**Hand-over after the visit to the dairy group**

They need an air-operated, double-seat mix-proof valve for the crossings in their pipe matrices. It joins or separates two lines that cross at 90 degrees, one often carrying milk while the other carries cleaning fluid. The two must never mix. Any leak past a seat has to run out where an operator sees it. Each seat must be washable on its own while the other line stays in use. If the air fails, the valve shuts.

- **Volume and cost:** 1,000 a year; works cost of 900 euros or less.
- **Pipework, already fixed:** four weld ends, 53 x 1.5 mm to DIN 11850, 184 mm from end to end in each line, pipe axes 76 mm apart. The valve stands upright.
- **Air:** 6 to 8 bar, through 6 mm tube.
- **Pressure:** full vacuum to 10 bar in either line. It must open against 10 bar on 6 bar of air, and a 10 bar surge must not open it.
- **Flow:** when open, at least 75% of the pipe's bore area at the narrowest place.
- **Temperature:** product at -10 to 121 °C, steam at 140 °C. Some halls are unheated, and an idle valve may stand at -20 °C.
- **Hygiene:** wetted metal Ra 0.8 micrometre or finer; chambers drain through the pipes.
- **Duty:** about 20 openings a day for ten years, with seals changed in between. The halls are indoors and hosed down.
- **Service:** the housing stays welded in. One fitter changes the plug seals from above, with 700 mm free over the upper pipe's axis.
- **Mass:** 20 kg at most, since the pipes carry it.
- **Position sensing:** their sensor target has an M8 stud, 10 mm long, and must follow the opening stroke.

# The design

## What 10 bar does to two plugs

The valve shuts with an upper and a lower plug, and the space between them is open to the air. Pressures below are in N/mm², so 10 bar is 1.0.

- **Upper line at 10 bar, shut:** it presses the upper plug down. On the 63 mm seat less the 24 mm stem, that is π/4 x (63² - 24²) x 1.0 = 2,660 N to overcome on opening.
- **Vacuum in the upper line:** a tenth of that, 270 N, tries to lift the plug.
- **Lower line at 10 bar, shut:** it pushes the lower plug up, towards open.
- **Both lines at 10 bar, open:** the shafts leave the housing at different diameters, 55 mm below and 24 mm above, so they are pushed down by π/4 x (55² - 24²) x 1.0 = 1,920 N.

## Choosing seats and a way to move them

| Choice | Taken | Rejected, and why |
|---|---|---|
| Lower seat | radial seal in a plain 56 mm bore | a cone: it opens at the first movement, before the plugs have met, and spills product into the drain |
| Lower stem | 55 mm balancer | plain 24 mm stem: a surge lifts with π/4 x (56² - 24²) = 2,010 N, over the main spring's 1,560 N, so both plugs lift |
| Main air bore | 115 mm | 100 mm: 4,290 N of air less 2,840 N of spring leaves 1,450 N, under the 1,920 N needed |
| Seat washing | a second piston in the same barrel, and air above the main piston | separate cylinders: more barrels, covers and seals against the cost aim |
| Housing | two identical turned bodies, crossed | one casting: tooling for a single large part, and harder to polish inside |

With the balancer, a 10 bar surge in the lower line lifts with only π/4 x (56² - 54.9²) = 96 N.

## Three movements from one barrel

**Opening.** Air enters between the pistons. The lower plug rises 3.5 mm, meets the face seal under the upper plug and closes the leakage space while its radial seal is still in the bore. It then carries the upper plug up. The flow sets the full stroke at 32 mm: that leaves a ring about 9 mm wide above and below the seat, π x 59 x 9 = 1,670 mm² against the pipe's 1,960 mm².

At 6 bar the piston gives π/4 x (115² - 30²) x 0.6 = 5,810 N. The main spring takes 1,560 N shut and 2,840 N open. About 4,100 N remains to unseat the upper plug (2,660 N needed) and 2,970 N at full stroke (1,920 N needed).

**Upper seat wash.** The lift piston rises 5 mm: 2 mm of free travel, then 3 mm with the plug, up to a step in the barrel.

**Lower seat wash.** Air above the main piston pushes the lower plug down 6 mm, until the piston rod's shoulder stops on the small spring's base.

In both washes the plug's 55.5 mm edge stays in the 56 mm bore. The ring gap is 44 mm². Six 5 mm drain holes give 118 mm², 2.7 times as much, so most of the line's pressure is lost in the gap and little builds up between the plugs. The liquid runs down the hollow waist and out of the stub under the valve.

The small spring presses the upper plug shut with about 817 N (20 mm of compression at 41 N/mm), well over the 270 N of vacuum. It sits in a cup in the main piston, inside the main spring. This saves height, and every millimetre of actuator costs a millimetre of headroom.

## Holding the housing together, and getting into it

Three identical hinged clamps close on 91 mm flanges with 20 degree cones, to ISO 2852. The top and middle joints carry the most: a lower seat wash at 8 bar pushes with π/4 x (115² - 20²) x 0.8 = 8,060 N, and line pressure adds π/4 x (75² - 24²) x 1.0 = 3,970 N, 12 kN in all. I estimate 16 kN from 5 Nm on a greased nut, on top of the torque that its lock takes, still to be tested. A plain nut could work loose and free a joint under hot liquid at 10 bar, and the radial O-rings may give no early drip as a warning. So each clamp has an all-metal locking nut, whose squeezed thread also grips at 140 °C; a nylon ring is good for only about 120 °C. The bolt's head sits in a pocket and cannot turn, and two threads stand out past the lock. The body O-rings seal radially, so their squeeze does not depend on the nut.

Opening the top clamp frees the actuator with both shafts. The insert is 585 mm long and must clear a flange 38 mm above the upper pipe's axis, so it needs 623 mm. Air should hold the plugs open first; otherwise the small spring pushes the actuator up by 2 mm as the clamp is released.

## Materials and processes at 1,000 a year

| Pieces | Material | Process, and what it asks |
|---|---|---|
| Bodies, ports | 316L | turned bodies, sawn tube, TIG welded; necks bored after welding |
| Seat ring, seal carrier, caps, plugs, shafts | 316L | turned, milled where needed, polished; large radii |
| Lantern, clamp halves | 304, cast | investment cast; windows widen outward, clamp grooves open along the pull |
| Barrel, end cap | 304 | turned and welded; ramps carry O-rings past the port and groove |
| Cover, piston rod, top rod, sleeves, coupling, spring base | 304 | turned; thread reliefs |
| Clamp links | 304 | laser cut, with play for the rivets |
| Pistons, spring plate | aluminium 6061-T6 | turned, hard anodised |
| Guide bushes | PTFE | turned and slit |
| Seat and lip seals | EPDM | compression moulded; shallow undercuts |
| Springs | spring steel | coiled, ends closed, powder coated |

Steel pistons and plate would add about 2.2 kg (420 cm³ x 5.2 g/cm³), more than half of the mass margin. EPDM suits hot water and steam. PTFE shrinks more than steel, so the larger bushes get 0.2 to 0.3 mm of play for -20 °C.

**Bought:** O-rings, scrapers, guide strip, screws, locking nuts, rivets, snap ring wire and push-in elbows. The actuator's rubber is NBR, since the plant air may carry oil. The stem scraper is NBR too, but sits just above the top cap, which steam heats to 140 °C; it must become EPDM.

## Building it from the spring cage outwards

1. Weld the ports to the bodies, the rod to the lower plug and the end cap to the barrel.
2. In a press, cage the main spring between piston and plate by screwing the two rods together.
3. Load the cage, small spring, output sleeve, lift piston and cover into the barrel; fit the snap ring.
4. Add the coupling sleeve, lantern, elbows, top cap and upper shaft. Close the coupling, then screw in the lower shaft.
5. Clamp the bodies round the seat ring, and the seal carrier and bottom cap underneath.
6. Lower the insert in and shut the top clamp.

## Against the brief

| Target | Verdict |
|---|---|
| Weld ends, 184 mm, axes 76 mm | met |
| 6 to 8 bar air, 6 mm tube | met: three G 1/8 elbows for 6 mm tube |
| Opens at 10 bar on 6 bar air | 1,050 N is left for seal friction at full stroke; friction to be worked out and tested |
| Surge does not open it | met: 96 N against about 740 N (the main spring's 1,560 N less the small spring's 817 N, which pushes the piston up) |
| Seals hold vacuum to 10 bar | to be tested |
| Visible leaks, separate washing | met in layout; cleaning to be tested |
| Shuts without air | to be tested |
| 75% passage | met: about 85% |
| -10 to 140 °C, idle at -20 °C | bush play at -20 °C not shown: the 20 mm bush shrinks by about 20 x 40 x 0.00012 = 0.1 mm, all its play, so the three smallest bushes need 0.2 mm too; the stem scraper must become EPDM; seals to be tested |
| Ra 0.8, draining | roughness to be measured; ring faces stand 0.5 mm above the pipes' lowest line, so a film may stay; if it does, they need a slope |
| 73,000 openings | to be tested; main spring at 730 MPa (1.17 x 8 x 2,840 x 86 / (π x 10³), where 1.17 allows for the coil's curvature), so its wire must be chosen for 400 to 730 MPa at each opening |
| 700 mm headroom | met: 623 mm, with the sensor target taken off; seal change by one fitter to be tried |
| 20 kg | met: 16.4 kg |
| M8 target | met: 12 mm of thread on the top rod |
| Hosed-down halls | scrapers guard the rods; tightness to be tested |
| 900 euros | not costed, quotes needed before release; served by repeated bodies and clamps, turned parts without dies, and one shared barrel |

The weak spots come from my own choices and stay open:

- **Spring return.** Seal friction may exceed the springs' force, above all with large seals and dry bores. Near the end only about 740 N shuts the lower plug; friction must be summed against that, and the springs resized if it is too near. The first sample must prove all three returns.
- **Seat seals.** They fill about 90% of their grooves cold and 95% at 140 °C. A looser fit would let liquid behind them sooner. The cone seal has only about 10% squeeze, so a small moulding loses some of it; its tolerance must be set to suit.
- **Cover O-ring.** If the output sleeve sits to one side, its squeeze on the loose side falls to about 8%. If air leaks there, the groove must be shallower.
- **Seat ring.** Its 79 mm collar cannot pass the 75 mm necks, so changing its O-rings means drawing the welded bodies 27 mm apart. Either the ring must be redesigned, or the dairy asked whether its pipes allow this.
- **Clamp nuts** lose some of their grip each time they come off. The service routine therefore asks for grease, for 5 Nm more than it takes to run the nut on, and for a new nut once the old one runs on by hand. Before release the torque that gives 16 kN must be tested with these nuts.
- **Sensing.** The top rod follows the lower plug and does not show an upper seat wash.

design.py (build123d, millimetres) builds the pieces and their assembly, and ends with product, the parts list, where each made piece names the folder of its shop programs. Its other words: bodies: what moves as one, the first standing still; joins: how the copies of a body hold; joints: a tree, each at 0 in the pose drawn; stops: copies that meet at the end of a range; followers: pushed along until they touch; springs: their two ends; order: each copy with the way it comes from, and how far; show: about six seconds of the product at work; stands: false if it is held, hung or bolted down; mounted: what a wall, door or bench holds; yearly: how many are made in a year; spec: the ratings, loads, sizes and flows of such a product. Part 1 of 2:

FILE: design.py
"""Double seat mix-proof sanitary valve, DN 50: air opens it, springs shut it."""
from math import cos, radians, sqrt, tan

from build123d import *


# ---- Travel and fits
STROKE, SEAT_LIFT, SEAT_PUSH = 32, 3, 6  # full opening, upper plug alone, lower plug alone
CLOSE, FIT, LOOSE = 0.02, 0.1, 0.5  # on diameter: locating, sliding, passing
BREAK, EDGE, LEAD, BLEND = 0.2, 0.5, 1, 5  # broken edge, chamfer, lead-in for a seal, radius of wetted corners

# ---- Housing
PORT_D, PORT_WALL, PORT_REACH = 53, 1.5, 92  # weld ends to DIN 11850, DN 50
BALL_D, BALL_WALL, BODY_H = 100, 5, 76  # the chamber's floor ends level with the ports' lowest line, so that it drains
NECK_D, NECK_BORE = 82, 75
FLANGE_D, FLANGE_RIM, FLANGE_CONE = 91, 2.85, 20  # rim and cone to ISO 2852
COLLAR_D, COLLAR_H = 79, 2  # each ring's collar lies in the counterbores of two flanges
RING_H, RING_SEAL, BOTTOM_CAP_H = 13.5, 11.5, 14  # how far a ring, and its O-ring, stand into a body: the ring ends 0.5 above the body's floor, and the O-ring's crown is level with it
RING_CORD, RING_ROOT, RING_LIP, RING_GROOVE = 3, 70, 71.5, 3.4  # a low lip holds the O-ring and leaves its crown open to the flow
SEAT_D, SEAT_FROM, SEAT_TO, SEAT_CONE, SEAT_FLARE = 56, -10.5, 6.5, 30, 68
MARK_Z, MARK_W = 4, 2  # a shallow groove marks the seat ring's top
PORT_LAND = sqrt(BALL_D**2 - PORT_D**2) / 2
LOW = 75  # heights of the three clamped joints
MID, TOP = LOW + BODY_H, LOW + 2 * BODY_H

# ---- Plugs and shafts; heights from the middle joint
STEM_D, ROD_D, BALANCER_D = 24, 14, 55
THROTTLE_D = SEAT_D - LOOSE  # each plug's edge stays in the bore while its seat is washed, so that less flows in than can drain
UPPER_D, UPPER_FACE, UPPER_RIM, UPPER_BACK, STEM_END = 65, 2, 17, 20, 104
LOWER_FACE, LOWER_RIM, WAIST_TOP, WAIST_FOOT, BALANCER_TOP, BALANCER_FOOT = -1.5, -10.5, -22, -51, -52.5, -133
GRIP_D, GRIP_AF, GRIP_FOOT, GRIP_TURN, STUB_D = 37, 27, -146, 13, 24
DISH_D, DISH_FLOOR_D, DISH_FLOOR, SPIGOT_D, SPIGOT_L, WELD_BEVEL = 38, 34, -5.5, 10, 14, 1.5  # the floor has room for a 3 mm fillet weld
DRAIN_D, DRAIN_TOP, WEEP_D, WEEP_R, WEEP_TILT, WEEP_L, WEEPS = 16, -25, 5, 14, 18, 25, 6
PLUG_GAP = UPPER_FACE - LOWER_FACE
BEAD_R, SEAL_GRIP, SEAL_RELIEF = 2, 0.15, 3.2  # the three seat seals close their grooves' mouths, and seal with a bead
CONE_SQUEEZE, FACE_SQUEEZE = 0.65, 0.65
CONE_SETBACK = 0.5  # keeps the cone seal's corner from being nipped between the metal cones
RIDGE_FOOT, RIDGE_D = 55.2, 58.2  # the radial seal's flanks start in its groove's mouth, and meet in a ridge that is rounded to its bead
SEAL_W, SEAL_ROOT, SEAL_LOCK = 5, 47.1, 0.45  # mouth, root and undercut a side of the grooves round the plugs; round dovetails
CONE_SEAL_Z, RADIAL_SEAL_Z = 10, -6.5
CONE_SEAL_D = SEAT_D + 2 * (CONE_SEAL_Z + SEAL_W / 2 - SEAT_TO) * tan(radians(SEAT_CONE))  # at the groove's upper edge; beyond it metal meets metal
FACE_SEAL_D, FACE_SEAL_MOUTH, FACE_SEAL_DEPTH, FACE_SEAL_RELIEF, DOVETAIL = 43, 6.5, 3.7, 1.5, 76
LIP_WALL, LIP_HEEL, LIP_H, LIP_RISE, LIP_BITE = 3, 4, 5, 1, 0.4  # shaft seals, with their lips at the wetted face
RIM_BITE, LIP_CLEAR = 0.6, 0.5  # their rims flare out to seal in the recess, and their bodies stand off the shaft
BUSH_WALL, BUSH_L, STEM_BUSH_L, BUSH_SLIT = 2, 10, 4.5, 3  # guide bushes
BALANCER_PLAY, STEM_PLAY, SLEEVE_PLAY = 0.3, 0.2, 0.2  # on diameter, so that the larger PTFE bushes still run free when shrunk at -20 C
INNER_BUSH_Z, STEM_SEAL_Z = UPPER_FACE + LIP_RISE + LIP_H, 88
SCRAPER_WALL, SCRAPER_T, SCRAPER_LIP, SCRAPER_H = 4, 4, 1, 7  # stock snap-in scrapers, d x (d + 8) x 4/7

# ---- Coupling
HALF_D, HALF_L, HALF_GAP, NOTCH_D, NOTCH_AT, NOTCH_W = 28, 20, 1, 20, 6, 4.2
RAMP_D, RAMP_L = 22, 1.7  # leads the stem seal's lip out of the notch
COUPLING_D, COUPLING_H, SET_SCREW_D, SET_SCREW_L, SET_SCREW_Z = 34, 31, 5, 5, 25.5

# ---- Clamp
CLAMP_BORE, CLAMP_D, CLAMP_GROOVE, CLAMP_H, CLAMP_EDGE_H, CLAMP_GAP = 85, 104, 95, 14, 9, 1
LUG_L, LUG_H, LUG_FROM, LUG_TO, BOLT_Y = 14, 17, 47, 70.5, 60.5
HINGE_X, HINGE_Y, HINGE_R, LINK_T, RIVET_D, RIVET_HOLE = 7, 58.5, 6, 5, 5, 5.1
BOLT_D, BOLT_L, BOLT_HOLE, BOLT_AF, POCKET = 8, 35, 9, 13, 5.5  # M8, 13 mm spanner
NUT_H = 8  # two threads of the bolt stand out past the nut's lock

# ---- Lantern
LANTERN_D, LANTERN_BORE, LANTERN_H, LANTERN_FOOT, LANTERN_FLANGE = 79, 70, 114, 11, 7
SCRAPER_BOSS_D, SCRAPER_BOSS_TOP = 36, 13
WINDOWS, WINDOW_ANGLE, WINDOW_TOP, WINDOW_R = 3, 86, 102, 11
SCREW_D, SCREW_L, SCREW_HOLE, SCREW_R, SCREW_THREAD, ELBOW_HOLE = 8, 16, 9, 49, 12, 16
ACT = TOP + LANTERN_H

# ---- Actuator; heights from the barrel's mouth
BARREL_D, SKIRT_D, SKIRT_H, SKIRT_TAPER, BARREL_H, CAP_H, CAP_R = 122, 127, 56, 7, 209, 11, 10
AIR_D, AIR_PITCH, AIR_DRILL, AIR_THREAD = 9.73, 0.907, 8.8, 8  # G 1/8 to ISO 228
AIR_Z, AIR_TURN, AIR_LAND_D, AIR_LAND = (47, 124), 8, 14, 0.5
TOP_ROD_D, TOP_ROD_END, TOP_ROD_AF, TOP_FLAT_L, TOP_TAP_D, TOP_TAP_L = 20, 244, 17, 8, 8, 12
SLEEVE_D, SLEEVE_STEP, SLEEVE_TAPER = 30, -39, 5
SLEEVE_END = MID + STEM_END - ACT
BORE, SKIRT_BORE, HEAD_BORE, HEAD_Z = 115, 120, 110, 112  # above the piston's track the wall is as thick as an elbow's thread is long
SNAP_RAMP_D, PORT_RELIEF_D, PORT_RELIEF_Z, BORE_LEAD = 121, 117, 53, 3  # O-rings pass clear of the lower port, and leave it and the ring's groove by ramps
CAP_WALL, CAP_SPIGOT, CAP_HOLLOW, CAP_BOSS = 6, 4, 100, 36
SNAP_D, SNAP_W, SNAP_T, SNAP_Z, SNAP_ARC, SNAP_SPREAD = 122, 3.5, 2, 3, 340, 10  # the cover, pressed in by 5, is clear of the ring
SNAP_TOP = SNAP_Z + SNAP_T + FIT
EYE_D, EYE_R, EYE_ANGLE = 1.5, 59, 4  # holes for pliers
COVER_H, COVER_SPIGOT, REGISTER_D, COVER_NECK, COVER_SEAL = 22, 2, 72, 112, 14
GLAND_L, GLAND_SEAL, GLAND_BUSH, BUSH_LIP = COVER_H + COVER_SPIGOT, 8.5, 12.5, 0.5
PISTON_T, PISTON_PLAY, LIFT_RELIEF_D, LIFT_RELIEF, LOST_MOTION = 14, 0.6, 108, 1, 2
RIM_SEAL, BAND_Z, BAND_W, BAND_T, BAND_PLAY = 4, 8, 4, 1.55, 0.2  # each piston's O-ring and stock guide band, from its underside
SLEEVE_FLANGE_D, SLEEVE_FLANGE_T, SLEEVE_BORE_END = 38, 5, -45
SLEEVE_TOP = COVER_H + PISTON_T + LOST_MOTION + SLEEVE_FLANGE_T
SLEEVE_SEAL = SLEEVE_TOP - BUSH_L - 4
BASE_D, BASE_T, BASE_RIM, BASE_PILOT = 46, 4, 2, 4
PISTON_Z, CUP_Z, CUP_D, CUP_OUTSIDE, HUB_Z, HUB_D, PILOT_H, WEB = 62, 96, 47, 57, 118, 30, 6, 8
PISTON_SEAL = (CUP_Z + HUB_Z) / 2
PLATE_Z, PLATE_TOP = HUB_Z + STROKE, BARREL_H - CAP_SPIGOT
VENT_D, VENT_R, CAGE_COLLAR_D, CAGE_COLLAR_T = 4, 19, 28, 5
PISTON_ROD_D, PISTON_ROD_END, SHOULDER_D, SHOULDER_AF = 16, -30, 26, 22
SHOULDER_Z = SLEEVE_TOP + BASE_T + BASE_PILOT + SEAT_PUSH
CAGE_THREAD, ROD_THREAD, STUD_L, SOCKET_L, RELIEF_L = 12, 10, 18, 21, 4  # M12 joins the rods, M10 takes the lower shaft
MAIN_SPRING = dict(wire=10, outer=96, active_coils=4, free_length=160, fitted_length=PLATE_TOP - WEB - PISTON_Z - PISTON_T)
SMALL_SPRING = dict(wire=5.5, outer=44, active_coils=4, free_length=69, fitted_length=CUP_Z - SLEEVE_TOP - BASE_T)
ELBOW_SHANK, LONG_ELBOW_SHANK, ELBOW_L, ELBOW_THREAD, ELBOW_AF = 18, 28, 21, 5, 13

PITCH = {5: 0.8, 8: 1.25, 10: 1.5, 12: 1.75}
O_GROOVE = {2.4: (2, 3.2), 3: (2.6, 3.8)}  # cord: the height it is squeezed to, and its groove's width
UP = (Align.CENTER, Align.CENTER, Align.MIN)


# ---- Features that the pieces share
def turned(*corners, mode=Mode.ADD):
    """Revolves an outline of (diameter, z) corners about Z. A third value rounds the corner, or chamfers it if negative."""
    with BuildSketch(Plane.XZ, mode=Mode.PRIVATE) as outline:
        with BuildLine():
            Polyline([(c[0] / 2, c[1]) for c in corners], close=True)
        make_face()
        for d, z, size in (c for c in corners if len(c) == 3):
            corner = outline.vertices().sort_by_distance((d / 2, z, 0))[0]
            fillet(corner, size) if size > 0 else chamfer(corner, -size)
    revolve(outline.sketch, Axis.Z, mode=mode)


def recess(d1, d2, z1, z2):
    """Cuts a groove between two diameters and two heights, or a bore if one diameter is 0."""
    turned((d1, z1), (d2, z1), (d2, z2), (d1, z2), mode=Mode.SUBTRACT)


def o_groove(d, z, cord, inside=False):
    """The groove of an O-ring that seals in a bore of d, or inside, on a rod that slides in d."""
    depth, width = O_GROOVE[cord]
    recess(d, d - FIT + 2 * depth if inside else d - 2 * depth, z - width / 2, z + width / 2)


def ring_groove(way):
    """The O-ring's seat at the wetted end of a housing ring; it follows the cord on that side."""
    dry, wet = way * (RING_SEAL - RING_GROOVE / 2), way * (RING_SEAL + RING_GROOVE / 2)
    turned((RING_ROOT, dry), (NECK_BORE, dry), (NECK_BORE, wet), (RING_ROOT, wet, RING_CORD / 2), mode=Mode.SUBTRACT)


def seal_groove(z):
    """A round-bottomed groove in a plug's edge, wider inside than at its mouth."""
    with BuildSketch(Plane.XZ, mode=Mode.PRIVATE) as groove:
        with Locations((SEAL_ROOT / 2 + SEAL_W / 2, z)):
            SlotCenterToCenter(2 * SEAL_LOCK, SEAL_W, rotation=90)
            Rectangle(SEAL_W, SEAL_W, align=(Align.MIN, Align.CENTER))
    revolve(groove.sketch, Axis.Z, mode=Mode.SUBTRACT)


def lip_recess(shaft, face, floor):
    """Takes a shaft seal from the wetted face, and locks its heel."""
    recess(0, shaft + 2 * LIP_WALL, face, floor)
    recess(0, shaft + 2 * LIP_HEEL, floor, floor + (LIP_H if face > floor else -LIP_H) / 2)


def band_root(bore):
    return bore - BAND_PLAY - 2 * BAND_T


def piston_grooves(bore, underside):
    o_groove(bore, underside + RIM_SEAL, 3)
    recess(band_root(bore), bore, underside + BAND_Z, underside + BAND_Z + BAND_W + 2 * FIT)


def scraper_groove(d, face, way):
    recess(0, d + 2 * (SCRAPER_WALL - SCRAPER_LIP), face, face + way * SCRAPER_LIP)
    recess(0, d + 2 * SCRAPER_WALL, face + way * SCRAPER_LIP, face + way * (SCRAPER_LIP + SCRAPER_T))


def gland(d, face, way):
    """A rod's passage through a cylinder end, from its outer face: scraper, O-ring, and a bush behind a lip."""
    bush = face + way * GLAND_BUSH
    recess(0, d + LOOSE, face, bush)
    scraper_groove(d, face, way)
    o_groove(d, face + way * GLAND_SEAL, 3, inside=True)
    recess(0, d + 2 * BUSH_WALL, bush, bush + way * BUSH_L)
    recess(0, d + 2 * (BUSH_WALL - BUSH_LIP), bush, face + way * GLAND_L)


def drilled(d, depth, at, along, point=140):
    """A blind hole that ends in the drill's point."""
    with Locations(Plane(at, z_dir=along)):
        Cylinder(d / 2, depth, align=UP, mode=Mode.SUBTRACT)
        with Locations((0, 0, depth)):
            Cone(d / 2, 0, d / 2 / tan(radians(point / 2)), align=UP, mode=Mode.SUBTRACT)


def tap_drill(d, length):
    """Diameter and depth of the drilled hole for a blind thread."""
    return round(d - PITCH[d] + 0.01, 1), length + 2 * PITCH[d]


def tapped(d, length, at, along):
    drilled(*tap_drill(d, length), at, along)
    with Locations(Plane(at, z_dir=along)):
        Cylinder(d / 2, length, align=UP, mode=Mode.SUBTRACT)


def flats(across, z1, z2):
    """Two spanner flats, square to Y."""
    with BuildSketch(Plane.XY.offset(z1), mode=Mode.PRIVATE) as cut:
        with GridLocations(0, 2 * across, 1, 2):
            Rectangle(2 * across, across)
    extrude(cut.sketch, z2 - z1, mode=Mode.SUBTRACT)


def circles(part, d):
    """A part's circular edges of diameter d, from the bottom up."""
    return part.edges().filter_by(GeomType.CIRCLE).filter_by(lambda e: abs(2 * e.radius - d) < 0.01).sort_by(Axis.Z)


def flange_h(d):
    """Height of a clamp flange's cone over its face, at diameter d."""
    return FLANGE_RIM + (FLANGE_D - d) / 2 * tan(radians(FLANGE_CONE))


def ferrule(neck, z=0, way=1):
    """Corners of a clamp flange whose face is at z, from the counterbore round the rim to the neck."""
    return [(COLLAR_D, z + way * COLLAR_H), (COLLAR_D, z), (FLANGE_D, z), (FLANGE_D, z + way * FLANGE_RIM), (neck, z + way * flange_h(neck), 2)]


def ring_side(way):
    """Corners of the part of a ring that stands in a body, from its collar to its end."""
    shoulder = way * (RING_SEAL - RING_GROOVE / 2)
    return [(COLLAR_D - FIT, way * COLLAR_H), (NECK_BORE - FIT, way * COLLAR_H), (NECK_BORE - FIT, shoulder, -BREAK), (RING_LIP, shoulder), (RING_LIP, way * RING_H, -BREAK)]


def on_seat(d):
    """The corner of diameter d on the seat's cone."""
    return d, SEAT_TO + (d - SEAT_D) / 2 / tan(radians(SEAT_CONE))


def stud(d, z):
    """Corners of a threaded end that stands on a shoulder at z, with its relief."""
    root = d - 1.5 * PITCH[d]
    return [(root, z), (root, z + RELIEF_L), (d, z + RELIEF_L), (d, z + STUD_L, -1.2), (0, z + STUD_L)]


# ---- Housing
def make_body():
    with BuildPart() as body:
        Sphere(BALL_D / 2, -45, 45)
        turned((0, BODY_H / 2 - COLLAR_H), *ferrule(NECK_D, BODY_H / 2, -1), *ferrule(NECK_D, -BODY_H / 2)[::-1], (0, COLLAR_H - BODY_H / 2))
        fillet(circles(body, NECK_D)[1:3], 3)
        Sphere(BALL_D / 2 - BALL_WALL, -45, 45, mode=Mode.SUBTRACT)
        recess(0, NECK_BORE, -BODY_H / 2, BODY_H / 2)  # bored after the ports are welded on
        for way in (1, -1):
            recess(0, COLLAR_D + LOOSE, way * (BODY_H / 2 - COLLAR_H), way * BODY_H / 2)
        chamfer(circles(body, NECK_BORE)[::3], LEAD)
        with Locations(Plane.XZ.offset(PORT_LAND), Plane.ZX.offset(PORT_LAND)):
            Cylinder(PORT_D / 2 + EDGE, BALL_D / 2, align=UP, mode=Mode.SUBTRACT)  # flat land for the port's weld
        Cylinder(PORT_D / 2 - PORT_WALL, BALL_D, rotation=(90, 0, 0), mode=Mode.SUBTRACT)
    return body.part


def make_port():
    with BuildPart() as port:
        with BuildSketch():
            Circle(PORT_D / 2)
            Circle(PORT_D / 2 - PORT_WALL, mode=Mode.SUBTRACT)
        extrude(amount=PORT_REACH - PORT_LAND)
    return port.part


def make_seat_ring():
    mouth = SEAT_D + 2 * (RING_H - SEAT_TO) * tan(radians(SEAT_CONE))
    with BuildPart() as ring:
        turned(*ring_side(1), (mouth, RING_H, EDGE), (SEAT_D, SEAT_TO, 2), (SEAT_D, SEAT_FROM, 2.5), (SEAT_FLARE, -RING_H), *ring_side(-1)[::-1])
        for way in (1, -1):
            ring_groove(way)
        recess(NECK_BORE - 2 * EDGE, NECK_BORE, MARK_Z, MARK_Z + MARK_W)
    return ring.part


def seal_ring(shaft, way):
    """A ring that shuts a body round a shaft. Its seal lies in the wetted face, with a metal land behind it."""
    dry, wet = -way * COLLAR_H, way * RING_H
    with BuildPart() as ring:
        turned((COLLAR_D - FIT, dry), *ring_side(way), (shaft + LOOSE, wet), (shaft + LOOSE, dry, -BREAK))
        ring_groove(way)
        lip_recess(shaft, wet, wet - way * LIP_H)
    return ring.part


def make_top_cap():
    return seal_ring(STEM_D, -1)


def make_seal_carrier():
    return seal_ring(BALANCER_D, 1)


def make_bottom_cap():
    with BuildPart() as cap:
        turned((BALANCER_D + LOOSE, -COLLAR_H), *ferrule(NECK_D, 0, -1), (NECK_D, -BOTTOM_CAP_H, -EDGE), (BALANCER_D + LOOSE, -BOTTOM_CAP_H, -EDGE))
        recess(0, BALANCER_D + 2 * BUSH_WALL, -COLLAR_H - BUSH_L, 0)
    return cap.part


# ---- Clamp: the nut draws two grooved halves over the flange cones
def clamp_half(pocket, rivet_hole=True):
    with BuildPart() as half:
        turned((CLAMP_BORE, -CLAMP_H / 2), (CLAMP_D, -CLAMP_EDGE_H / 2, 1.5), (CLAMP_D, CLAMP_EDGE_H / 2, 1.5), (CLAMP_BORE, CLAMP_H / 2))
        with BuildSketch(Plane.YZ):  # bolt lug
            with Locations((-(LUG_FROM + LUG_TO) / 2, 0)):
                RectangleRounded(LUG_TO - LUG_FROM, LUG_H, 3)
        extrude(amount=CLAMP_GAP + LUG_L)
        with BuildSketch():  # hinge fork
            with Locations((HINGE_X, HINGE_Y)):
                Circle(HINGE_R)
                Rectangle(2 * HINGE_R, HINGE_Y - LUG_FROM, align=(Align.CENTER, Align.MAX))
        extrude(amount=CLAMP_H / 2, both=True)
        with BuildSketch(Plane.YZ):  # slot for the link
            with Locations((CLAMP_D / 2, 0)):
                RectangleRounded(4 * HINGE_R, LINK_T + LOOSE, EDGE, align=(Align.MIN, Align.CENTER))
        extrude(amount=CLAMP_D / 2, mode=Mode.SUBTRACT)
        mouth, root = flange_h(NECK_D), flange_h(CLAMP_GROOVE)
        turned((NECK_D, -mouth), (CLAMP_GROOVE, -root, 1), (CLAMP_GROOVE, root, 1), (NECK_D, mouth), mode=Mode.SUBTRACT)
        split(bisect_by=Plane.YZ.offset(CLAMP_GAP))
        if rivet_hole:
            with Locations((HINGE_X, HINGE_Y)):
                Hole(RIVET_HOLE / 2)
        with Locations(Plane.YZ.offset(CLAMP_GAP + LUG_L).shift_origin((CLAMP_GAP + LUG_L, -BOLT_Y, 0))) as face:
            Hole(BOLT_HOLE / 2)
        if pocket:  # holds the bolt's head from turning
            with BuildSketch(face.locations[0]) as hexagon:
                RegularPolygon((BOLT_AF + LOOSE) / 2, 6, major_radius=False)
                fillet(hexagon.vertices(), 1)
            extrude(amount=-POCKET, mode=Mode.SUBTRACT)
            fillet(half.faces(Select.LAST).filter_by(Plane.YZ).sort_by(Axis.X)[0].outer_wire().edges(), EDGE)
    return half.part


def make_clamp_bolt_half():
    return clamp_half(pocket=True)


def make_clamp_nut_half():
    return clamp_half(pocket=False)


def make_clamp_link():
    with BuildPart() as link:
        with BuildSketch():
            SlotCenterToCenter(2 * HINGE_X, 2 * HINGE_R)
            with GridLocations(2 * HINGE_X, 0, 2, 1):
                Circle(RIVET_HOLE / 2, mode=Mode.SUBTRACT)
        extrude(amount=LINK_T)
    return link.part


# ---- Plugs, shafts and coupling
def dovetail(depth):
    """Width of the face seal's groove at that depth."""
    return FACE_SEAL_MOUTH + 2 * depth / tan(radians(DOVETAIL))

def make_upper_shaft():
    notch = STEM_END - NOTCH_AT - NOTCH_W
    with BuildPart() as shaft:
        turned((ROD_D + LOOSE, UPPER_FACE), (THROTTLE_D, UPPER_FACE, -BREAK), (THROTTLE_D, CONE_SEAL_Z + SEAL_W / 2), on_seat(CONE_SEAL_D), on_seat(UPPER_D),
               (UPPER_D, UPPER_RIM, 2), (STEM_D - FIT, UPPER_BACK, BLEND), (STEM_D - FIT, STEM_END, -LEAD), (ROD_D + LOOSE, STEM_END))
        seal_groove(CONE_SEAL_Z)
        turned(*[(FACE_SEAL_D + side * dovetail(depth), UPPER_FACE + depth) for side, depth in ((-1, 0), (1, 0), (1, FACE_SEAL_DEPTH), (-1, FACE_SEAL_DEPTH))], mode=Mode.SUBTRACT)
        lip_recess(ROD_D, UPPER_FACE, INNER_BUSH_Z)
        chamfer(circles(shaft, ROD_D + 2 * LIP_WALL)[0], LIP_RISE)
        recess(0, ROD_D + 2 * BUSH_WALL, INNER_BUSH_Z, INNER_BUSH_Z + BUSH_L)
        o_groove(ROD_D, STEM_SEAL_Z, 2.4, inside=True)
        turned((STEM_D, notch + NOTCH_W), (NOTCH_D, notch + NOTCH_W), (NOTCH_D, notch), (RAMP_D, notch), (STEM_D, notch - RAMP_L), mode=Mode.SUBTRACT)
    return shaft.part


def weep_holes():
    """Mouth and direction of each slanted hole that drains the leakage chamber."""
    axes = [Axis((WEEP_R, 0, DISH_FLOOR), (-tan(radians(WEEP_TILT)), 0, -1)).located(Rot(0, 0, (i + 0.5) * 360 / WEEPS)) for i in range(WEEPS)]
    return [(a.position, a.direction) for a in axes]


def make_lower_plug():
    d = BALANCER_D - FIT
    with BuildPart() as plug:
        turned((0, DISH_FLOOR), (DISH_FLOOR_D, DISH_FLOOR), (DISH_D, LOWER_FACE), (THROTTLE_D, LOWER_FACE, -BREAK), (THROTTLE_D, LOWER_RIM, 1.5), (STEM_D, WAIST_TOP, BLEND),
               (STEM_D, WAIST_FOOT, BLEND), (d, BALANCER_TOP, 2), (d, BALANCER_FOOT, 3), (GRIP_D, BALANCER_FOOT), (GRIP_D, GRIP_FOOT, -EDGE),
               (STUB_D, GRIP_FOOT), (STUB_D, -MID, -EDGE), (0, -MID))
        seal_groove(RADIAL_SEAL_Z)
        flats(GRIP_AF, GRIP_FOOT, BALANCER_FOOT)
        recess(0, SPIGOT_D, DISH_FLOOR - SPIGOT_L, DISH_FLOOR)
        drilled(DRAIN_D, MID + DRAIN_TOP, (0, 0, -MID), (0, 0, 1))
        for at, along in weep_holes():
            drilled(WEEP_D, WEEP_L + LEAD, at - along * LEAD, along, point=118)
    return plug.part


def make_lower_rod():
    shoulder, foot = ACT + PISTON_ROD_END - MID, DISH_FLOOR - SPIGOT_L + EDGE
    with BuildPart() as rod:
        turned((0, foot), (SPIGOT_D - CLOSE, foot, -EDGE), (SPIGOT_D - CLOSE, DISH_FLOOR), (ROD_D - FIT, DISH_FLOOR, -WELD_BEVEL), (ROD_D - FIT, shoulder, -EDGE),
               *stud(ROD_THREAD, shoulder))
    return rod.part


def make_coupling_half():
    lip, end = NOTCH_AT + FIT / 2, HALF_L / 2
    with BuildPart() as half:
        turned((HALF_D - FIT, -end), (HALF_D - FIT, end, -EDGE), (NOTCH_D + FIT, end), (NOTCH_D + FIT, -end))
        recess(0, STEM_D, -lip, lip)
        split(bisect_by=Plane.XZ.offset(HALF_GAP / 2))
    return half.part


def make_coupling_sleeve():
    with BuildPart() as sleeve:
        turned((HALF_D, 0, -EDGE), (COUPLING_D, 0, -EDGE), (COUPLING_D, COUPLING_H, -EDGE), (STEM_D, COUPLING_H), (STEM_D, HALF_L), (HALF_D, HALF_L))
        with Locations(Plane.XZ.shift_origin((0, 0, SET_SCREW_Z))):
            Cylinder(SET_SCREW_D / 2, COUPLING_D, align=UP, mode=Mode.SUBTRACT)
    return sleeve.part


# ---- Lantern
def screw_places():
    return PolarLocations(SCREW_R, 4, 45, rotate=False).local_locations


def lantern_blank():
    """The lantern without its holes."""
    under, slope, lip = LANTERN_H - LANTERN_FLANGE, tan(radians(WINDOW_ANGLE / 2)), STEM_D + 2 * (SCRAPER_WALL - SCRAPER_LIP)
    with BuildPart() as window:
        with BuildSketch(Plane.XY.offset(LANTERN_FOOT)):
            Polygon(*[(-x, side * x * slope) for x, side in ((LANTERN_D / 4, 1), (SKIRT_D / 2, 1), (SKIRT_D / 2, -1), (LANTERN_D / 4, -1))], align=None)
        extrude(amount=WINDOW_TOP - LANTERN_FOOT)
        fillet(window.edges().filter_by(Axis.Y, reverse=True).filter_by(Axis.Z, reverse=True), WINDOW_R)
    with BuildPart() as lantern:
        turned((0, COLLAR_H), *ferrule(LANTERN_D), (LANTERN_D, under, 2), (SKIRT_D, under), (SKIRT_D, LANTERN_H), (LANTERN_BORE, LANTERN_H),
               (LANTERN_BORE, LANTERN_FOOT, 1), (SCRAPER_BOSS_D, LANTERN_FOOT, 1), (SCRAPER_BOSS_D, SCRAPER_BOSS_TOP, EDGE), (lip, SCRAPER_BOSS_TOP),
               (lip, LANTERN_FOOT, 1), (0, LANTERN_FOOT))
        with PolarLocations(0, WINDOWS):
            add(window.part, mode=Mode.SUBTRACT)
    return lantern.part


def make_lantern():
    with BuildPart() as lantern:
        add(lantern_blank())
        recess(0, STEM_D + LOOSE, 0, LANTERN_FOOT)
        recess(0, STEM_D + 2 * BUSH_WALL, 0, COLLAR_H + STEM_BUSH_L)
        scraper_groove(STEM_D, SCRAPER_BOSS_TOP, -1)
        recess(0, REGISTER_D, LANTERN_H - COVER_SPIGOT - EDGE, LANTERN_H)
        with BuildSketch(Plane.XY.offset(LANTERN_H)):
            with Locations(screw_places()):
                Circle(SCREW_HOLE / 2)
            with Locations((0, -SCREW_R)):
                Circle(ELBOW_HOLE / 2)
        extrude(amount=-LANTERN_FLANGE, mode=Mode.SUBTRACT)
    return lantern.part


# ---- Actuator
def air_lands():
    """Height of each air port in the barrel, and the distance of its flat from the axis."""
    return [(z, d / 2 - AIR_LAND) for z, d in zip(AIR_Z, (SKIRT_D, BARREL_D))]


def make_barrel():
    step = COVER_H + PISTON_T + LOST_MOTION + SEAT_LIFT  # stops the lift piston
    with BuildPart() as barrel:
        turned((SKIRT_BORE, 0, -LEAD), (SKIRT_D, 0), (SKIRT_D, SKIRT_H), (BARREL_D, SKIRT_H + SKIRT_TAPER), (BARREL_D, BARREL_H), (HEAD_BORE, BARREL_H),
               (HEAD_BORE, HEAD_Z, -LEAD), (BORE, HEAD_Z), (BORE, PORT_RELIEF_Z + BORE_LEAD), (PORT_RELIEF_D, PORT_RELIEF_Z), (PORT_RELIEF_D, step, -BREAK),
               (SKIRT_BORE, step))
        turned((SKIRT_BORE, SNAP_Z), (SNAP_D, SNAP_Z), (SNAP_D, SNAP_TOP), (SNAP_RAMP_D, SNAP_TOP), (SKIRT_BORE, SNAP_TOP + BORE_LEAD), mode=Mode.SUBTRACT)
        for z, r in air_lands():
            with Locations(Plane((0, -r, z), z_dir=(0, -1, 0))):
                Cylinder(AIR_LAND_D / 2, LEAD, align=UP, mode=Mode.SUBTRACT)
                Hole(AIR_D / 2, AIR_THREAD)
    return barrel.part


def make_end_cap():
    boss = CAP_H - GLAND_L
    with BuildPart() as cap:
        turned((0, boss), (CAP_BOSS, boss, -EDGE), (CAP_BOSS, -CAP_SPIGOT), (HEAD_BORE - FIT, -CAP_SPIGOT, -EDGE), (HEAD_BORE - FIT, 0), (BARREL_D, 0), (BARREL_D, CAP_H, CAP_R), (0, CAP_H))
        recess(CAP_BOSS, CAP_HOLLOW, -CAP_SPIGOT, CAP_H - CAP_WALL)
        gland(TOP_ROD_D, CAP_H, -1)
    return cap.part


def make_cover():
    d, shoulder = SKIRT_BORE - FIT, SNAP_Z + SNAP_T
    with BuildPart() as cover:
        turned((0, -COVER_SPIGOT), (REGISTER_D - FIT, -COVER_SPIGOT, -EDGE), (REGISTER_D - FIT, 0), (COVER_NECK, 0), (COVER_NECK, shoulder), (d, shoulder),
               (d, COVER_H, -EDGE), (0, COVER_H))
        o_groove(SKIRT_BORE, COVER_SEAL, 3)
        gland(SLEEVE_D, -COVER_SPIGOT, 1)
        for place in screw_places():
            tapped(SCREW_D, SCREW_THREAD, place.position, (0, 0, 1))
        with Locations((0, -SCREW_R)):
            Hole(AIR_DRILL / 2)
            Cylinder(AIR_D / 2, AIR_THREAD, align=UP, mode=Mode.SUBTRACT)
    return cover.part


def snap_eyes():
    return PolarLocations(EYE_R, 2, EYE_ANGLE, SNAP_ARC - 2 * EYE_ANGLE, endpoint=True).local_locations


def make_snap_ring():
    with BuildPart() as ring:
        with BuildSketch(Plane.XZ):
            with Locations((SNAP_D / 2, 0)):
                Rectangle(SNAP_W, SNAP_T, align=(Align.MAX, Align.MIN))
        revolve(axis=Axis.Z, revolution_arc=SNAP_ARC)
        with Locations(snap_eyes()):
            Hole(EYE_D / 2)
    return ring.part


def make_lift_piston():
    d, bore = SKIRT_BORE - PISTON_PLAY, SLEEVE_D + LOOSE
    with BuildPart() as piston:
        turned((bore, 0), (d, 0, -EDGE), (d, PISTON_T, -BREAK), (bore, PISTON_T, -EDGE))
        recess(0, LIFT_RELIEF_D, 0, LIFT_RELIEF)  # lets the air under the whole face
        piston_grooves(SKIRT_BORE, 0)
        o_groove(SLEEVE_D, PISTON_T / 2, 3, inside=True)
    return piston.part


def make_output_sleeve():
    under = SLEEVE_TOP - SLEEVE_FLANGE_T
    with BuildPart() as sleeve:
        turned((ROD_D + LOOSE, SLEEVE_END), (STEM_D - FIT, SLEEVE_END, -EDGE), (STEM_D - FIT, SLEEVE_STEP - SLEEVE_TAPER), (SLEEVE_D - FIT, SLEEVE_STEP),
               (SLEEVE_D - FIT, under), (SLEEVE_FLANGE_D - FIT, under), (SLEEVE_FLANGE_D - FIT, SLEEVE_TOP, -EDGE), (ROD_D + LOOSE, SLEEVE_TOP))
        drilled(PISTON_ROD_D + LOOSE, SLEEVE_TOP - SLEEVE_BORE_END, (0, 0, SLEEVE_TOP), (0, 0, -1))
        recess(0, PISTON_ROD_D + 2 * BUSH_WALL, SLEEVE_TOP - BUSH_L, SLEEVE_TOP)
        o_groove(PISTON_ROD_D, SLEEVE_SEAL, 2.4, inside=True)
        recess(NOTCH_D, STEM_D, SLEEVE_END + NOTCH_AT, SLEEVE_END + NOTCH_AT + NOTCH_W)
    return sleeve.part


def pilot_d(spring):
    return spring["outer"] - 2 * spring["wire"] - 2


def make_spring_base():
    bore, pilot = PISTON_ROD_D + LOOSE, pilot_d(SMALL_SPRING)
    with BuildPart() as base:
        turned((bore, -BASE_RIM), (BASE_D, -BASE_RIM, -EDGE), (BASE_D, BASE_T), (pilot, BASE_T), (pilot, BASE_T + BASE_PILOT, -EDGE), (bore, BASE_T + BASE_PILOT))
        recess(0, SLEEVE_FLANGE_D, -BASE_RIM, 0)
    return base.part


def make_main_piston():
    d, seat, pilot, cup = BORE - PISTON_PLAY, PISTON_Z + PISTON_T, pilot_d(MAIN_SPRING), CUP_OUTSIDE
    with BuildPart() as piston:
        turned((CUP_D, PISTON_Z, -EDGE), (d, PISTON_Z, -EDGE), (d, seat, -EDGE), (pilot, seat), (pilot, seat + PILOT_H, -LEAD), (cup, seat + PILOT_H, 2),
               (cup, CUP_Z + WEB, 3), (HUB_D, CUP_Z + WEB, 2), (HUB_D, HUB_Z, -EDGE), (PISTON_ROD_D, HUB_Z), (PISTON_ROD_D, CUP_Z, -EDGE), (CUP_D, CUP_Z))
        piston_grooves(BORE, PISTON_Z)
        o_groove(PISTON_ROD_D, PISTON_SEAL, 2.4, inside=True)
    return piston.part


def make_spring_plate():
    d, seat, pilot, cup = HEAD_BORE - 2 * LOOSE, PLATE_TOP - WEB, pilot_d(MAIN_SPRING), CUP_OUTSIDE
    with BuildPart() as plate:
        turned((TOP_ROD_D, PLATE_Z, -EDGE), (cup, PLATE_Z, 3), (cup, seat - PILOT_H, 2), (pilot, seat - PILOT_H, -LEAD), (pilot, seat), (d, seat, -EDGE),
               (d, PLATE_TOP, -EDGE), (CUP_D, PLATE_TOP, -EDGE), (CUP_D, PLATE_Z + WEB), (TOP_ROD_D, PLATE_Z + WEB))
        with GridLocations(0, 2 * VENT_R, 1, 2):
            Hole(VENT_D / 2)
    return plate.part


def make_piston_rod():
    d = PISTON_ROD_D - FIT
    with BuildPart() as rod:
        turned((0, PISTON_ROD_END), (d, PISTON_ROD_END, -LEAD), (d, SHOULDER_Z), (SHOULDER_D, SHOULDER_Z), (SHOULDER_D, CUP_Z), (d, CUP_Z),
               (d, HUB_Z - EDGE, -LEAD), *stud(CAGE_THREAD, HUB_Z - EDGE))
        flats(SHOULDER_AF, SHOULDER_Z, CUP_Z)
        tapped(ROD_THREAD, SOCKET_L, (0, 0, PISTON_ROD_END), (0, 0, 1))
    return rod.part


def make_top_rod():
    d, collar = TOP_ROD_D - FIT, PLATE_Z + WEB
    with BuildPart() as rod:
        turned((0, HUB_Z), (d, HUB_Z, -EDGE), (d, collar), (CAGE_COLLAR_D, collar), (CAGE_COLLAR_D, collar + CAGE_COLLAR_T), (d, collar + CAGE_COLLAR_T),
               (d, TOP_ROD_END, -EDGE), (0, TOP_ROD_END))
        flats(TOP_ROD_AF, TOP_ROD_END - TOP_FLAT_L, TOP_ROD_END)
        tapped(CAGE_THREAD, SOCKET_L, (0, 0, HUB_Z), (0, 0, 1))
        tapped(TOP_TAP_D, TOP_TAP_L, (0, 0, TOP_ROD_END), (0, 0, -1))  # takes a control head's target
    return rod.part


def tube(outside, inside, length):
    with BuildPart() as part:
        Cylinder(outside / 2, length, align=UP)
        Hole(inside / 2)
    return part.part


def make_main_spring():
    return tube(MAIN_SPRING["outer"], MAIN_SPRING["outer"] - 2 * MAIN_SPRING["wire"], MAIN_SPRING["fitted_length"])


def make_small_spring():
    return tube(SMALL_SPRING["outer"], SMALL_SPRING["outer"] - 2 * SMALL_SPRING["wire"], SMALL_SPRING["fitted_length"])


# ---- Bushes and seals
def guide_bush(shaft, play=FIT, pocket=BUSH_L):
    """Slit, so that it has room to grow when hot, and can be sprung past a lip."""
    with BuildPart() as bush:
        add(tube(shaft + 2 * BUSH_WALL - FIT, shaft - FIT + play, pocket - 2 * FIT))
        Box(BUSH_SLIT, shaft, pocket, align=(Align.CENTER, Align.MIN, Align.MIN), mode=Mode.SUBTRACT)
    return bush.part


def make_balancer_bush():
    return guide_bush(BALANCER_D, BALANCER_PLAY)


def make_stem_bush():
    return guide_bush(STEM_D, STEM_PLAY, STEM_BUSH_L)


def make_inner_bush():
    return guide_bush(ROD_D)


def make_sleeve_bush():
    return guide_bush(PISTON_ROD_D)


def make_cap_bush():
    return guide_bush(TOP_ROD_D)


def make_cover_bush():
    return guide_bush(SLEEVE_D, SLEEVE_PLAY)


def lip_seal(shaft):
    """Heel on z = 0. Its closed face rises from a flared rim at the ring's face to a wiping lip: it sheds liquid, and pressure tightens both."""
    bore, lip = shaft + 2 * LIP_CLEAR, shaft - 2 * LIP_BITE
    heel, neck, rim = shaft + 2 * (LIP_HEEL - FIT), shaft + 2 * (LIP_WALL + SEAL_GRIP), shaft + 2 * (LIP_WALL + RIM_BITE)
    with BuildPart() as seal:
        turned((bore, 0), (heel, 0), (heel, LIP_H / 2), (neck, LIP_H / 2), (rim, LIP_H), (lip, LIP_H + LIP_RISE), (lip, LIP_H + LIP_RISE - EDGE), (bore, LIP_H - LIP_RISE))
    return seal.part


def make_stem_seal():
    return lip_seal(STEM_D)


def make_rod_seal():
    return lip_seal(ROD_D)


def make_balancer_seal():
    return lip_seal(BALANCER_D)


def seat_seal(face):
    """Fills a plug's groove: tight in its mouth, locked in its undercuts, and relieved at the root for room to bulge and to grow when hot."""
    foot, belly, mouth, lobe = SEAL_ROOT - FIT, SEAL_ROOT + 2 * SEAL_RELIEF, SEAL_W / 2 + SEAL_GRIP, SEAL_W / 2 + SEAL_LOCK + SEAL_GRIP
    with BuildPart() as seal:
        turned((foot, -SEAL_LOCK), (belly, -lobe, 1), (face, -mouth), (face, mouth), (belly, lobe, 1), (foot, SEAL_LOCK))
    return seal.part


def make_cone_seal():
    edge, corner, cone = SEAL_W / 2 + SEAL_GRIP, CONE_SEAL_D - 2 * CONE_SETBACK, radians(SEAT_CONE)
    with BuildPart() as seal:
        add(seat_seal(THROTTLE_D))
        turned((THROTTLE_D, -edge), (corner, SEAL_W / 2), (corner, edge), (THROTTLE_D, edge))
        with Locations((0, 0, SEAL_W / 2 - BEAD_R)):
            Torus(CONE_SEAL_D / 2 - BEAD_R * tan(cone) - (BEAD_R - CONE_SQUEEZE) / cos(cone), BEAD_R)
    return seal.part


def make_radial_seal():
    edge = SEAL_W / 2 + SEAL_GRIP
    with BuildPart() as seal:
        add(seat_seal(RIDGE_FOOT))
        turned((RIDGE_FOOT, -edge), (RIDGE_D, 0, BEAD_R), (RIDGE_FOOT, edge))
    return seal.part


def make_face_seal():
    """Its foot is on z = 0. Both flanks bear on the dovetail up to its mouth."""
    d, mouth, lobe = FACE_SEAL_D, dovetail(0) + 2 * SEAL_GRIP, dovetail(FACE_SEAL_DEPTH - FACE_SEAL_RELIEF) + 2 * SEAL_GRIP
    with BuildPart() as seal:
        turned((d - BEAD_R, 0), (d + BEAD_R, 0), (d + lobe, -FACE_SEAL_RELIEF), (d + mouth, -FACE_SEAL_DEPTH), (d - mouth, -FACE_SEAL_DEPTH), (d - lobe, -FACE_SEAL_RELIEF))
        with Locations((0, 0, BEAD_R - FACE_SEAL_DEPTH - FACE_SQUEEZE)):
            Torus(d / 2, BEAD_R)
    return seal.part


# ---- Bought pieces
def o_ring(bore, cord):
    with BuildPart() as ring:
        Torus((bore + cord) / 2, cord / 2)
    return ring.part

def guide_band(bore):
    return tube(bore - BAND_PLAY, band_root(bore), BAND_W)


def scraper(shaft):
    outer = shaft + 2 * SCRAPER_WALL
    with BuildPart() as ring:
        turned((shaft + 1, 0), (outer, 0), (outer, SCRAPER_T), (outer - 2 * SCRAPER_LIP, SCRAPER_T),
               (outer - 2 * SCRAPER_LIP, SCRAPER_T + SCRAPER_LIP), (shaft + 1, SCRAPER_H), (shaft - 0.4, SCRAPER_H), (shaft + 1, SCRAPER_T))
    return ring.part


def elbow(shank):
    """Swivel push-in elbow, G 1/8 to 6 mm tube; its face bears on z = 0."""
    with BuildPart() as fitting:
        with BuildLine() as way:
            FilletPolyline((0, 0, 0), (0, 0, shank), (0, ELBOW_L, shank), radius=6)
        with BuildSketch():
            Circle(5.5)
            Circle(2.5, mode=Mode.SUBTRACT)
        sweep(path=way.line)
        turned((5, -ELBOW_THREAD), (AIR_D, -ELBOW_THREAD), (AIR_D, 0), (ELBOW_AF, 0), (ELBOW_AF, 1), (5, 1))
        with BuildSketch(Plane.XY.offset(1)):
            RegularPolygon(ELBOW_AF / 2, 6, major_radius=False)
            Circle(2.5, mode=Mode.SUBTRACT)
        extrude(amount=shank - 15)
        with BuildSketch(Plane((0, 7, shank), z_dir=(0, 1, 0))):
            Circle(6.8)
            Circle(2.5, mode=Mode.SUBTRACT)
        extrude(amount=ELBOW_L - 9)
        with Locations(Plane((0, ELBOW_L, shank), z_dir=(0, 1, 0))):
            Hole(3, 13)
    return fitting.part


def socket_screw(d, length, key, head=None):
    with BuildPart() as screw:
        Cylinder(d / 2, length, rotation=(180, 0, 0), align=UP)
        if head:
            Cylinder(head / 2, d, align=UP)
        with BuildSketch(screw.faces().sort_by(Axis.Z)[-1]):
            RegularPolygon(key / 2, 6, major_radius=False)
        extrude(amount=-0.45 * d, mode=Mode.SUBTRACT)
    return screw.part


def hex_bolt():
    with BuildPart() as bolt:
        Cylinder(BOLT_D / 2, BOLT_L, rotation=(180, 0, 0), align=UP)
        Cylinder(BOLT_AF / 2 - EDGE, EDGE, align=UP)  # washer face
        with BuildSketch(Plane.XY.offset(EDGE)):
            RegularPolygon(BOLT_AF / 2, 6, major_radius=False)
        extrude(amount=5.3 - EDGE)
    return bolt.part


def lock_nut():
    with BuildPart() as nut:
        turned((0, 0), (BOLT_AF - EDGE, 0), (BOLT_AF + 3, LEAD), (BOLT_AF + 3, NUT_H - LEAD), (BOLT_AF - EDGE, NUT_H), (0, NUT_H))
        with BuildSketch():
            RegularPolygon(BOLT_AF / 2, 6, major_radius=False)
        extrude(amount=NUT_H, mode=Mode.INTERSECT)
        Hole(BOLT_D / 2)
    return nut.part


def rivet():
    d, h = 1.75 * RIVET_D, 0.6 * RIVET_D
    with BuildPart() as part:
        turned((0, h), (d, h, h - FIT), (d, 0), (RIVET_D, 0), (RIVET_D, -CLAMP_H), (d, -CLAMP_H), (d, -CLAMP_H - h, h - FIT), (0, -CLAMP_H - h))
    return part.part


def at(z, flipped=False, turn=0):
    """A place on the valve's axis."""
    return Pos(0, 0, z) * Rot(0, 0, turn) * Rot(180 * flipped, 0, 0)


CAP_TOP = ACT + BARREL_H + CAP_H
JOINTS = (LOW, MID, TOP)
BODIES = (at(LOW + BODY_H / 2), at(MID + BODY_H / 2, turn=90))
ELBOWS = [*(at(ACT + z, turn=AIR_TURN) * Pos(0, -r, 0) * Rot(90, 0, 0) for z, r in air_lands()), Pos(0, -SCREW_R, 0) * at(ACT, True)]
COUPLING = MID + STEM_END
SMALL_SPRING_Z, MAIN_SPRING_Z = ACT + SLEEVE_TOP + BASE_T, ACT + PISTON_Z + PISTON_T

if __name__ == "__main__":
    body, port, link, nut, half = make_body(), make_port(), make_clamp_link(), lock_nut(), make_coupling_half()
    bolt_half, nut_half = make_clamp_bolt_half(), make_clamp_nut_half()
    assembly = Compound(children=[
        *[place * body for place in BODIES],  # Body
        *[place * Rot(side, 0, 0) * Pos(0, 0, PORT_LAND) * port for place in BODIES for side in (90, -90)],  # Port
        at(MID) * make_seat_ring(),  # Seat ring-1
        at(TOP) * make_top_cap(),  # Top cap-1
        at(LOW) * make_seal_carrier(),  # Seal carrier-1
        at(LOW) * make_bottom_cap(),  # Bottom cap-1
        *[at(z) * o_ring(69.5, RING_CORD) for z in (LOW + RING_SEAL, MID - RING_SEAL, MID + RING_SEAL, TOP - RING_SEAL)],  # Body O-ring
        at(LOW + RING_H - LIP_H) * make_balancer_seal(),  # Balancer seal-1
        at(LOW - COLLAR_H - BUSH_L) * make_balancer_bush(),  # Balancer bush-1
        at(TOP - RING_H + LIP_H, True) * make_stem_seal(),  # Stem seal-1
        at(TOP + COLLAR_H) * make_stem_bush(),  # Stem bush-1
        at(TOP + SCRAPER_BOSS_TOP - SCRAPER_LIP - SCRAPER_T) * scraper(STEM_D),  # Stem scraper-1
        *[at(z) * Rot(0, 180, 0) * bolt_half for z in JOINTS],  # Clamp bolt half
        *[at(z) * nut_half for z in JOINTS],  # Clamp nut half
        *[Pos(0, HINGE_Y, z - LINK_T / 2) * link for z in JOINTS],  # Clamp link
        *[Pos(x, HINGE_Y, z + CLAMP_H / 2) * rivet() for z in JOINTS for x in (-HINGE_X, HINGE_X)],  # Clamp rivet
        *[Pos(POCKET - CLAMP_GAP - LUG_L, -BOLT_Y, z) * Rot(0, -90, 0) * Rot(0, 0, 90) * hex_bolt() for z in JOINTS],  # Clamp bolt
        *[Pos(CLAMP_GAP + LUG_L, -BOLT_Y, z) * Rot(0, 90, 0) * nut for z in JOINTS],  # Clamp nut
        at(MID) * make_upper_shaft(),  # Upper shaft-1
        at(MID + CONE_SEAL_Z) * make_cone_seal(),  # Cone seal-1
        at(MID + UPPER_FACE + FACE_SEAL_DEPTH) * make_face_seal(),  # Face seal-1
        at(MID + INNER_BUSH_Z, True) * make_rod_seal(),  # Rod seal-1
        at(MID + INNER_BUSH_Z) * make_inner_bush(),  # Inner bush-1
        at(MID + STEM_SEAL_Z) * o_ring(13.6, 2.4),  # Stem O-ring-1
        at(MID, turn=GRIP_TURN) * make_lower_plug(),  # Lower plug-1
        at(MID + RADIAL_SEAL_Z) * make_radial_seal(),  # Radial seal-1
        at(MID) * make_lower_rod(),  # Lower rod-1
        *[at(COUPLING, turn=turn) * half for turn in (0, 180)],  # Coupling half
        at(COUPLING - HALF_L / 2) * make_coupling_sleeve(),  # Coupling sleeve-1
        Pos(0, -(STEM_D - FIT) / 2 - SET_SCREW_L, COUPLING - HALF_L / 2 + SET_SCREW_Z) * Rot(90, 0, 0) * socket_screw(SET_SCREW_D, SET_SCREW_L, 2.5),  # Set screw-1
        at(TOP) * make_lantern(),  # Lantern-1
        *[place * at(ACT - LANTERN_FLANGE, True) * socket_screw(SCREW_D, SCREW_L, 6, head=13) for place in screw_places()],  # Lantern screw
        at(ACT, turn=AIR_TURN) * make_barrel(),  # Barrel-1
        at(ACT + BARREL_H) * make_end_cap(),  # End cap-1
        at(CAP_TOP - SCRAPER_LIP - SCRAPER_T) * scraper(TOP_ROD_D),  # Rod scraper-1
        at(CAP_TOP - GLAND_SEAL) * o_ring(19.5, 3),  # Cap O-ring-1
        at(CAP_TOP - GLAND_BUSH - BUSH_L) * make_cap_bush(),  # Cap bush-1
        at(ACT) * make_cover(),  # Cover-1
        at(ACT + SNAP_Z, turn=100) * make_snap_ring(),  # Snap ring-1
        at(ACT - COVER_SPIGOT + SCRAPER_LIP + SCRAPER_T, True) * scraper(SLEEVE_D),  # Sleeve scraper-1
        at(ACT - COVER_SPIGOT + GLAND_BUSH) * make_cover_bush(),  # Cover bush-1
        *[at(ACT + z) * o_ring(29.5, 3) for z in (GLAND_SEAL - COVER_SPIGOT, COVER_H + PISTON_T / 2)],  # Sleeve O-ring
        *[at(ACT + z) * o_ring(114.5, 3) for z in (COVER_SEAL, COVER_H + RIM_SEAL)],  # Skirt O-ring
        at(ACT + COVER_H) * make_lift_piston(),  # Lift piston-1
        at(ACT + COVER_H + BAND_Z + FIT) * guide_band(SKIRT_BORE),  # Lift piston band-1
        at(ACT) * make_output_sleeve(),  # Output sleeve-1
        at(ACT + SLEEVE_TOP - BUSH_L) * make_sleeve_bush(),  # Sleeve bush-1
        *[at(ACT + z) * o_ring(15.6, 2.4) for z in (SLEEVE_SEAL, PISTON_SEAL)],  # Rod O-ring
        at(ACT + SLEEVE_TOP) * make_spring_base(),  # Spring base-1
        at(SMALL_SPRING_Z) * make_small_spring(),  # Small spring-1
        at(ACT) * make_main_piston(),  # Main piston-1
        at(ACT + PISTON_Z + RIM_SEAL) * o_ring(109.5, 3),  # Piston O-ring-1
        at(ACT + PISTON_Z + BAND_Z + FIT) * guide_band(BORE),  # Main piston band-1
        at(MAIN_SPRING_Z) * make_main_spring(),  # Main spring-1
        at(ACT) * make_spring_plate(),  # Spring plate-1
        at(ACT) * make_piston_rod(),  # Piston rod-1
        at(ACT, turn=90) * make_top_rod(),  # Top rod-1
        *[place * elbow(ELBOW_SHANK) for place in ELBOWS[:2]],  # Elbow
        ELBOWS[2] * elbow(LONG_ELBOW_SHANK),  # Long elbow-1
    ])

# ---- The product
ABOVE, BELOW, RIGHT, LEFT, FRONT, BACK = [0, 0, 1], [0, 0, -1], [1, 0, 0], [-1, 0, 0], [0, -1, 0], [0, 1, 0]
AIR_SIDE = [tan(radians(AIR_TURN)), -1, 0]
WET, DRY, ALU, EPDM = "stainless steel 316", "stainless steel 304", "aluminium 6061-T6", "rubber EPDM"  # 316L, CF8 where 304 is cast, and food-grade EPDM
LOCKED = "with locking patch"  # polyamide, to DIN 267-28
MADE = {
    (WET, "stainless steel"): ["Body", "Port", "Seat ring", "Top cap", "Seal carrier", "Bottom cap", "Upper shaft", "Lower plug", "Lower rod"],
    (DRY, "stainless steel"): ["Clamp bolt half", "Clamp nut half", "Clamp link", "Coupling half", "Coupling sleeve", "Lantern", "Barrel", "End cap",
                               "Cover", "Output sleeve", "Spring base", "Piston rod", "Top rod"],
    (ALU, "aluminium"): ["Lift piston", "Main piston", "Spring plate"],
    ("spring steel", "black paint"): ["Main spring", "Small spring"],
    ("stainless spring steel 301", "stainless steel"): ["Snap ring"],
    ("PTFE", "white plastic"): ["Balancer bush", "Stem bush", "Inner bush", "Sleeve bush", "Cap bush", "Cover bush"],
    (EPDM, "black rubber"): ["Cone seal", "Face seal", "Radial seal", "Stem seal", "Rod seal", "Balancer seal"],
}
PIECES = {name: {"folder": name.lower().replace(" ", "_"), "material": material, "finish": finish} for (material, finish), names in MADE.items() for name in names}


def thread(male, d, z1, z2):
    return {"male": male, "d": d, "pitch": PITCH.get(d, AIR_PITCH), "from": [0, 0, z1], "to": [0, 0, z2]}


PIECES["Snap ring"]["flexible"] = True
PIECES["Lower rod"]["threads"] = [thread(True, ROD_THREAD, ACT + PISTON_ROD_END - MID + RELIEF_L, ACT + PISTON_ROD_END - MID + STUD_L)]
PIECES["Piston rod"]["threads"] = [thread(False, ROD_THREAD, PISTON_ROD_END, PISTON_ROD_END + SOCKET_L), thread(True, CAGE_THREAD, HUB_Z - EDGE + RELIEF_L, HUB_Z - EDGE + STUD_L)]
PIECES["Top rod"]["threads"] = [thread(False, CAGE_THREAD, HUB_Z, HUB_Z + SOCKET_L)]
for name, size, rubber in (("Body", "69.5x3", "EPDM"), ("Stem", "13.6x2.4", "EPDM"), ("Cap", "19.5x3", "NBR"), ("Sleeve", "29.5x3", "NBR"),
                           ("Skirt", "114.5x3", "NBR"), ("Rod", "15.6x2.4", "NBR"), ("Piston", "109.5x3", "NBR")):
    PIECES[f"{name} O-ring"] = {"bought": f"ORING {size}", "material": f"rubber {rubber}"}
for name, d in (("Rod", TOP_ROD_D), ("Stem", STEM_D), ("Sleeve", SLEEVE_D)):
    PIECES[f"{name} scraper"] = {"bought": f"rod scraper {d} x {d + 2 * SCRAPER_WALL} x {SCRAPER_T}/{SCRAPER_H}, NBR", "material": "rubber NBR", "finish": "black rubber", "grams": 2}
for name, d in (("Lift", SKIRT_BORE), ("Main", BORE)):
    PIECES[f"{name} piston band"] = {"bought": f"guide strip {BAND_W} x {BAND_T}, filled PTFE, scarf cut for a bore of {d}", "material": "PTFE", "finish": "brown plastic", "grams": 6,
                                     "flexible": True}
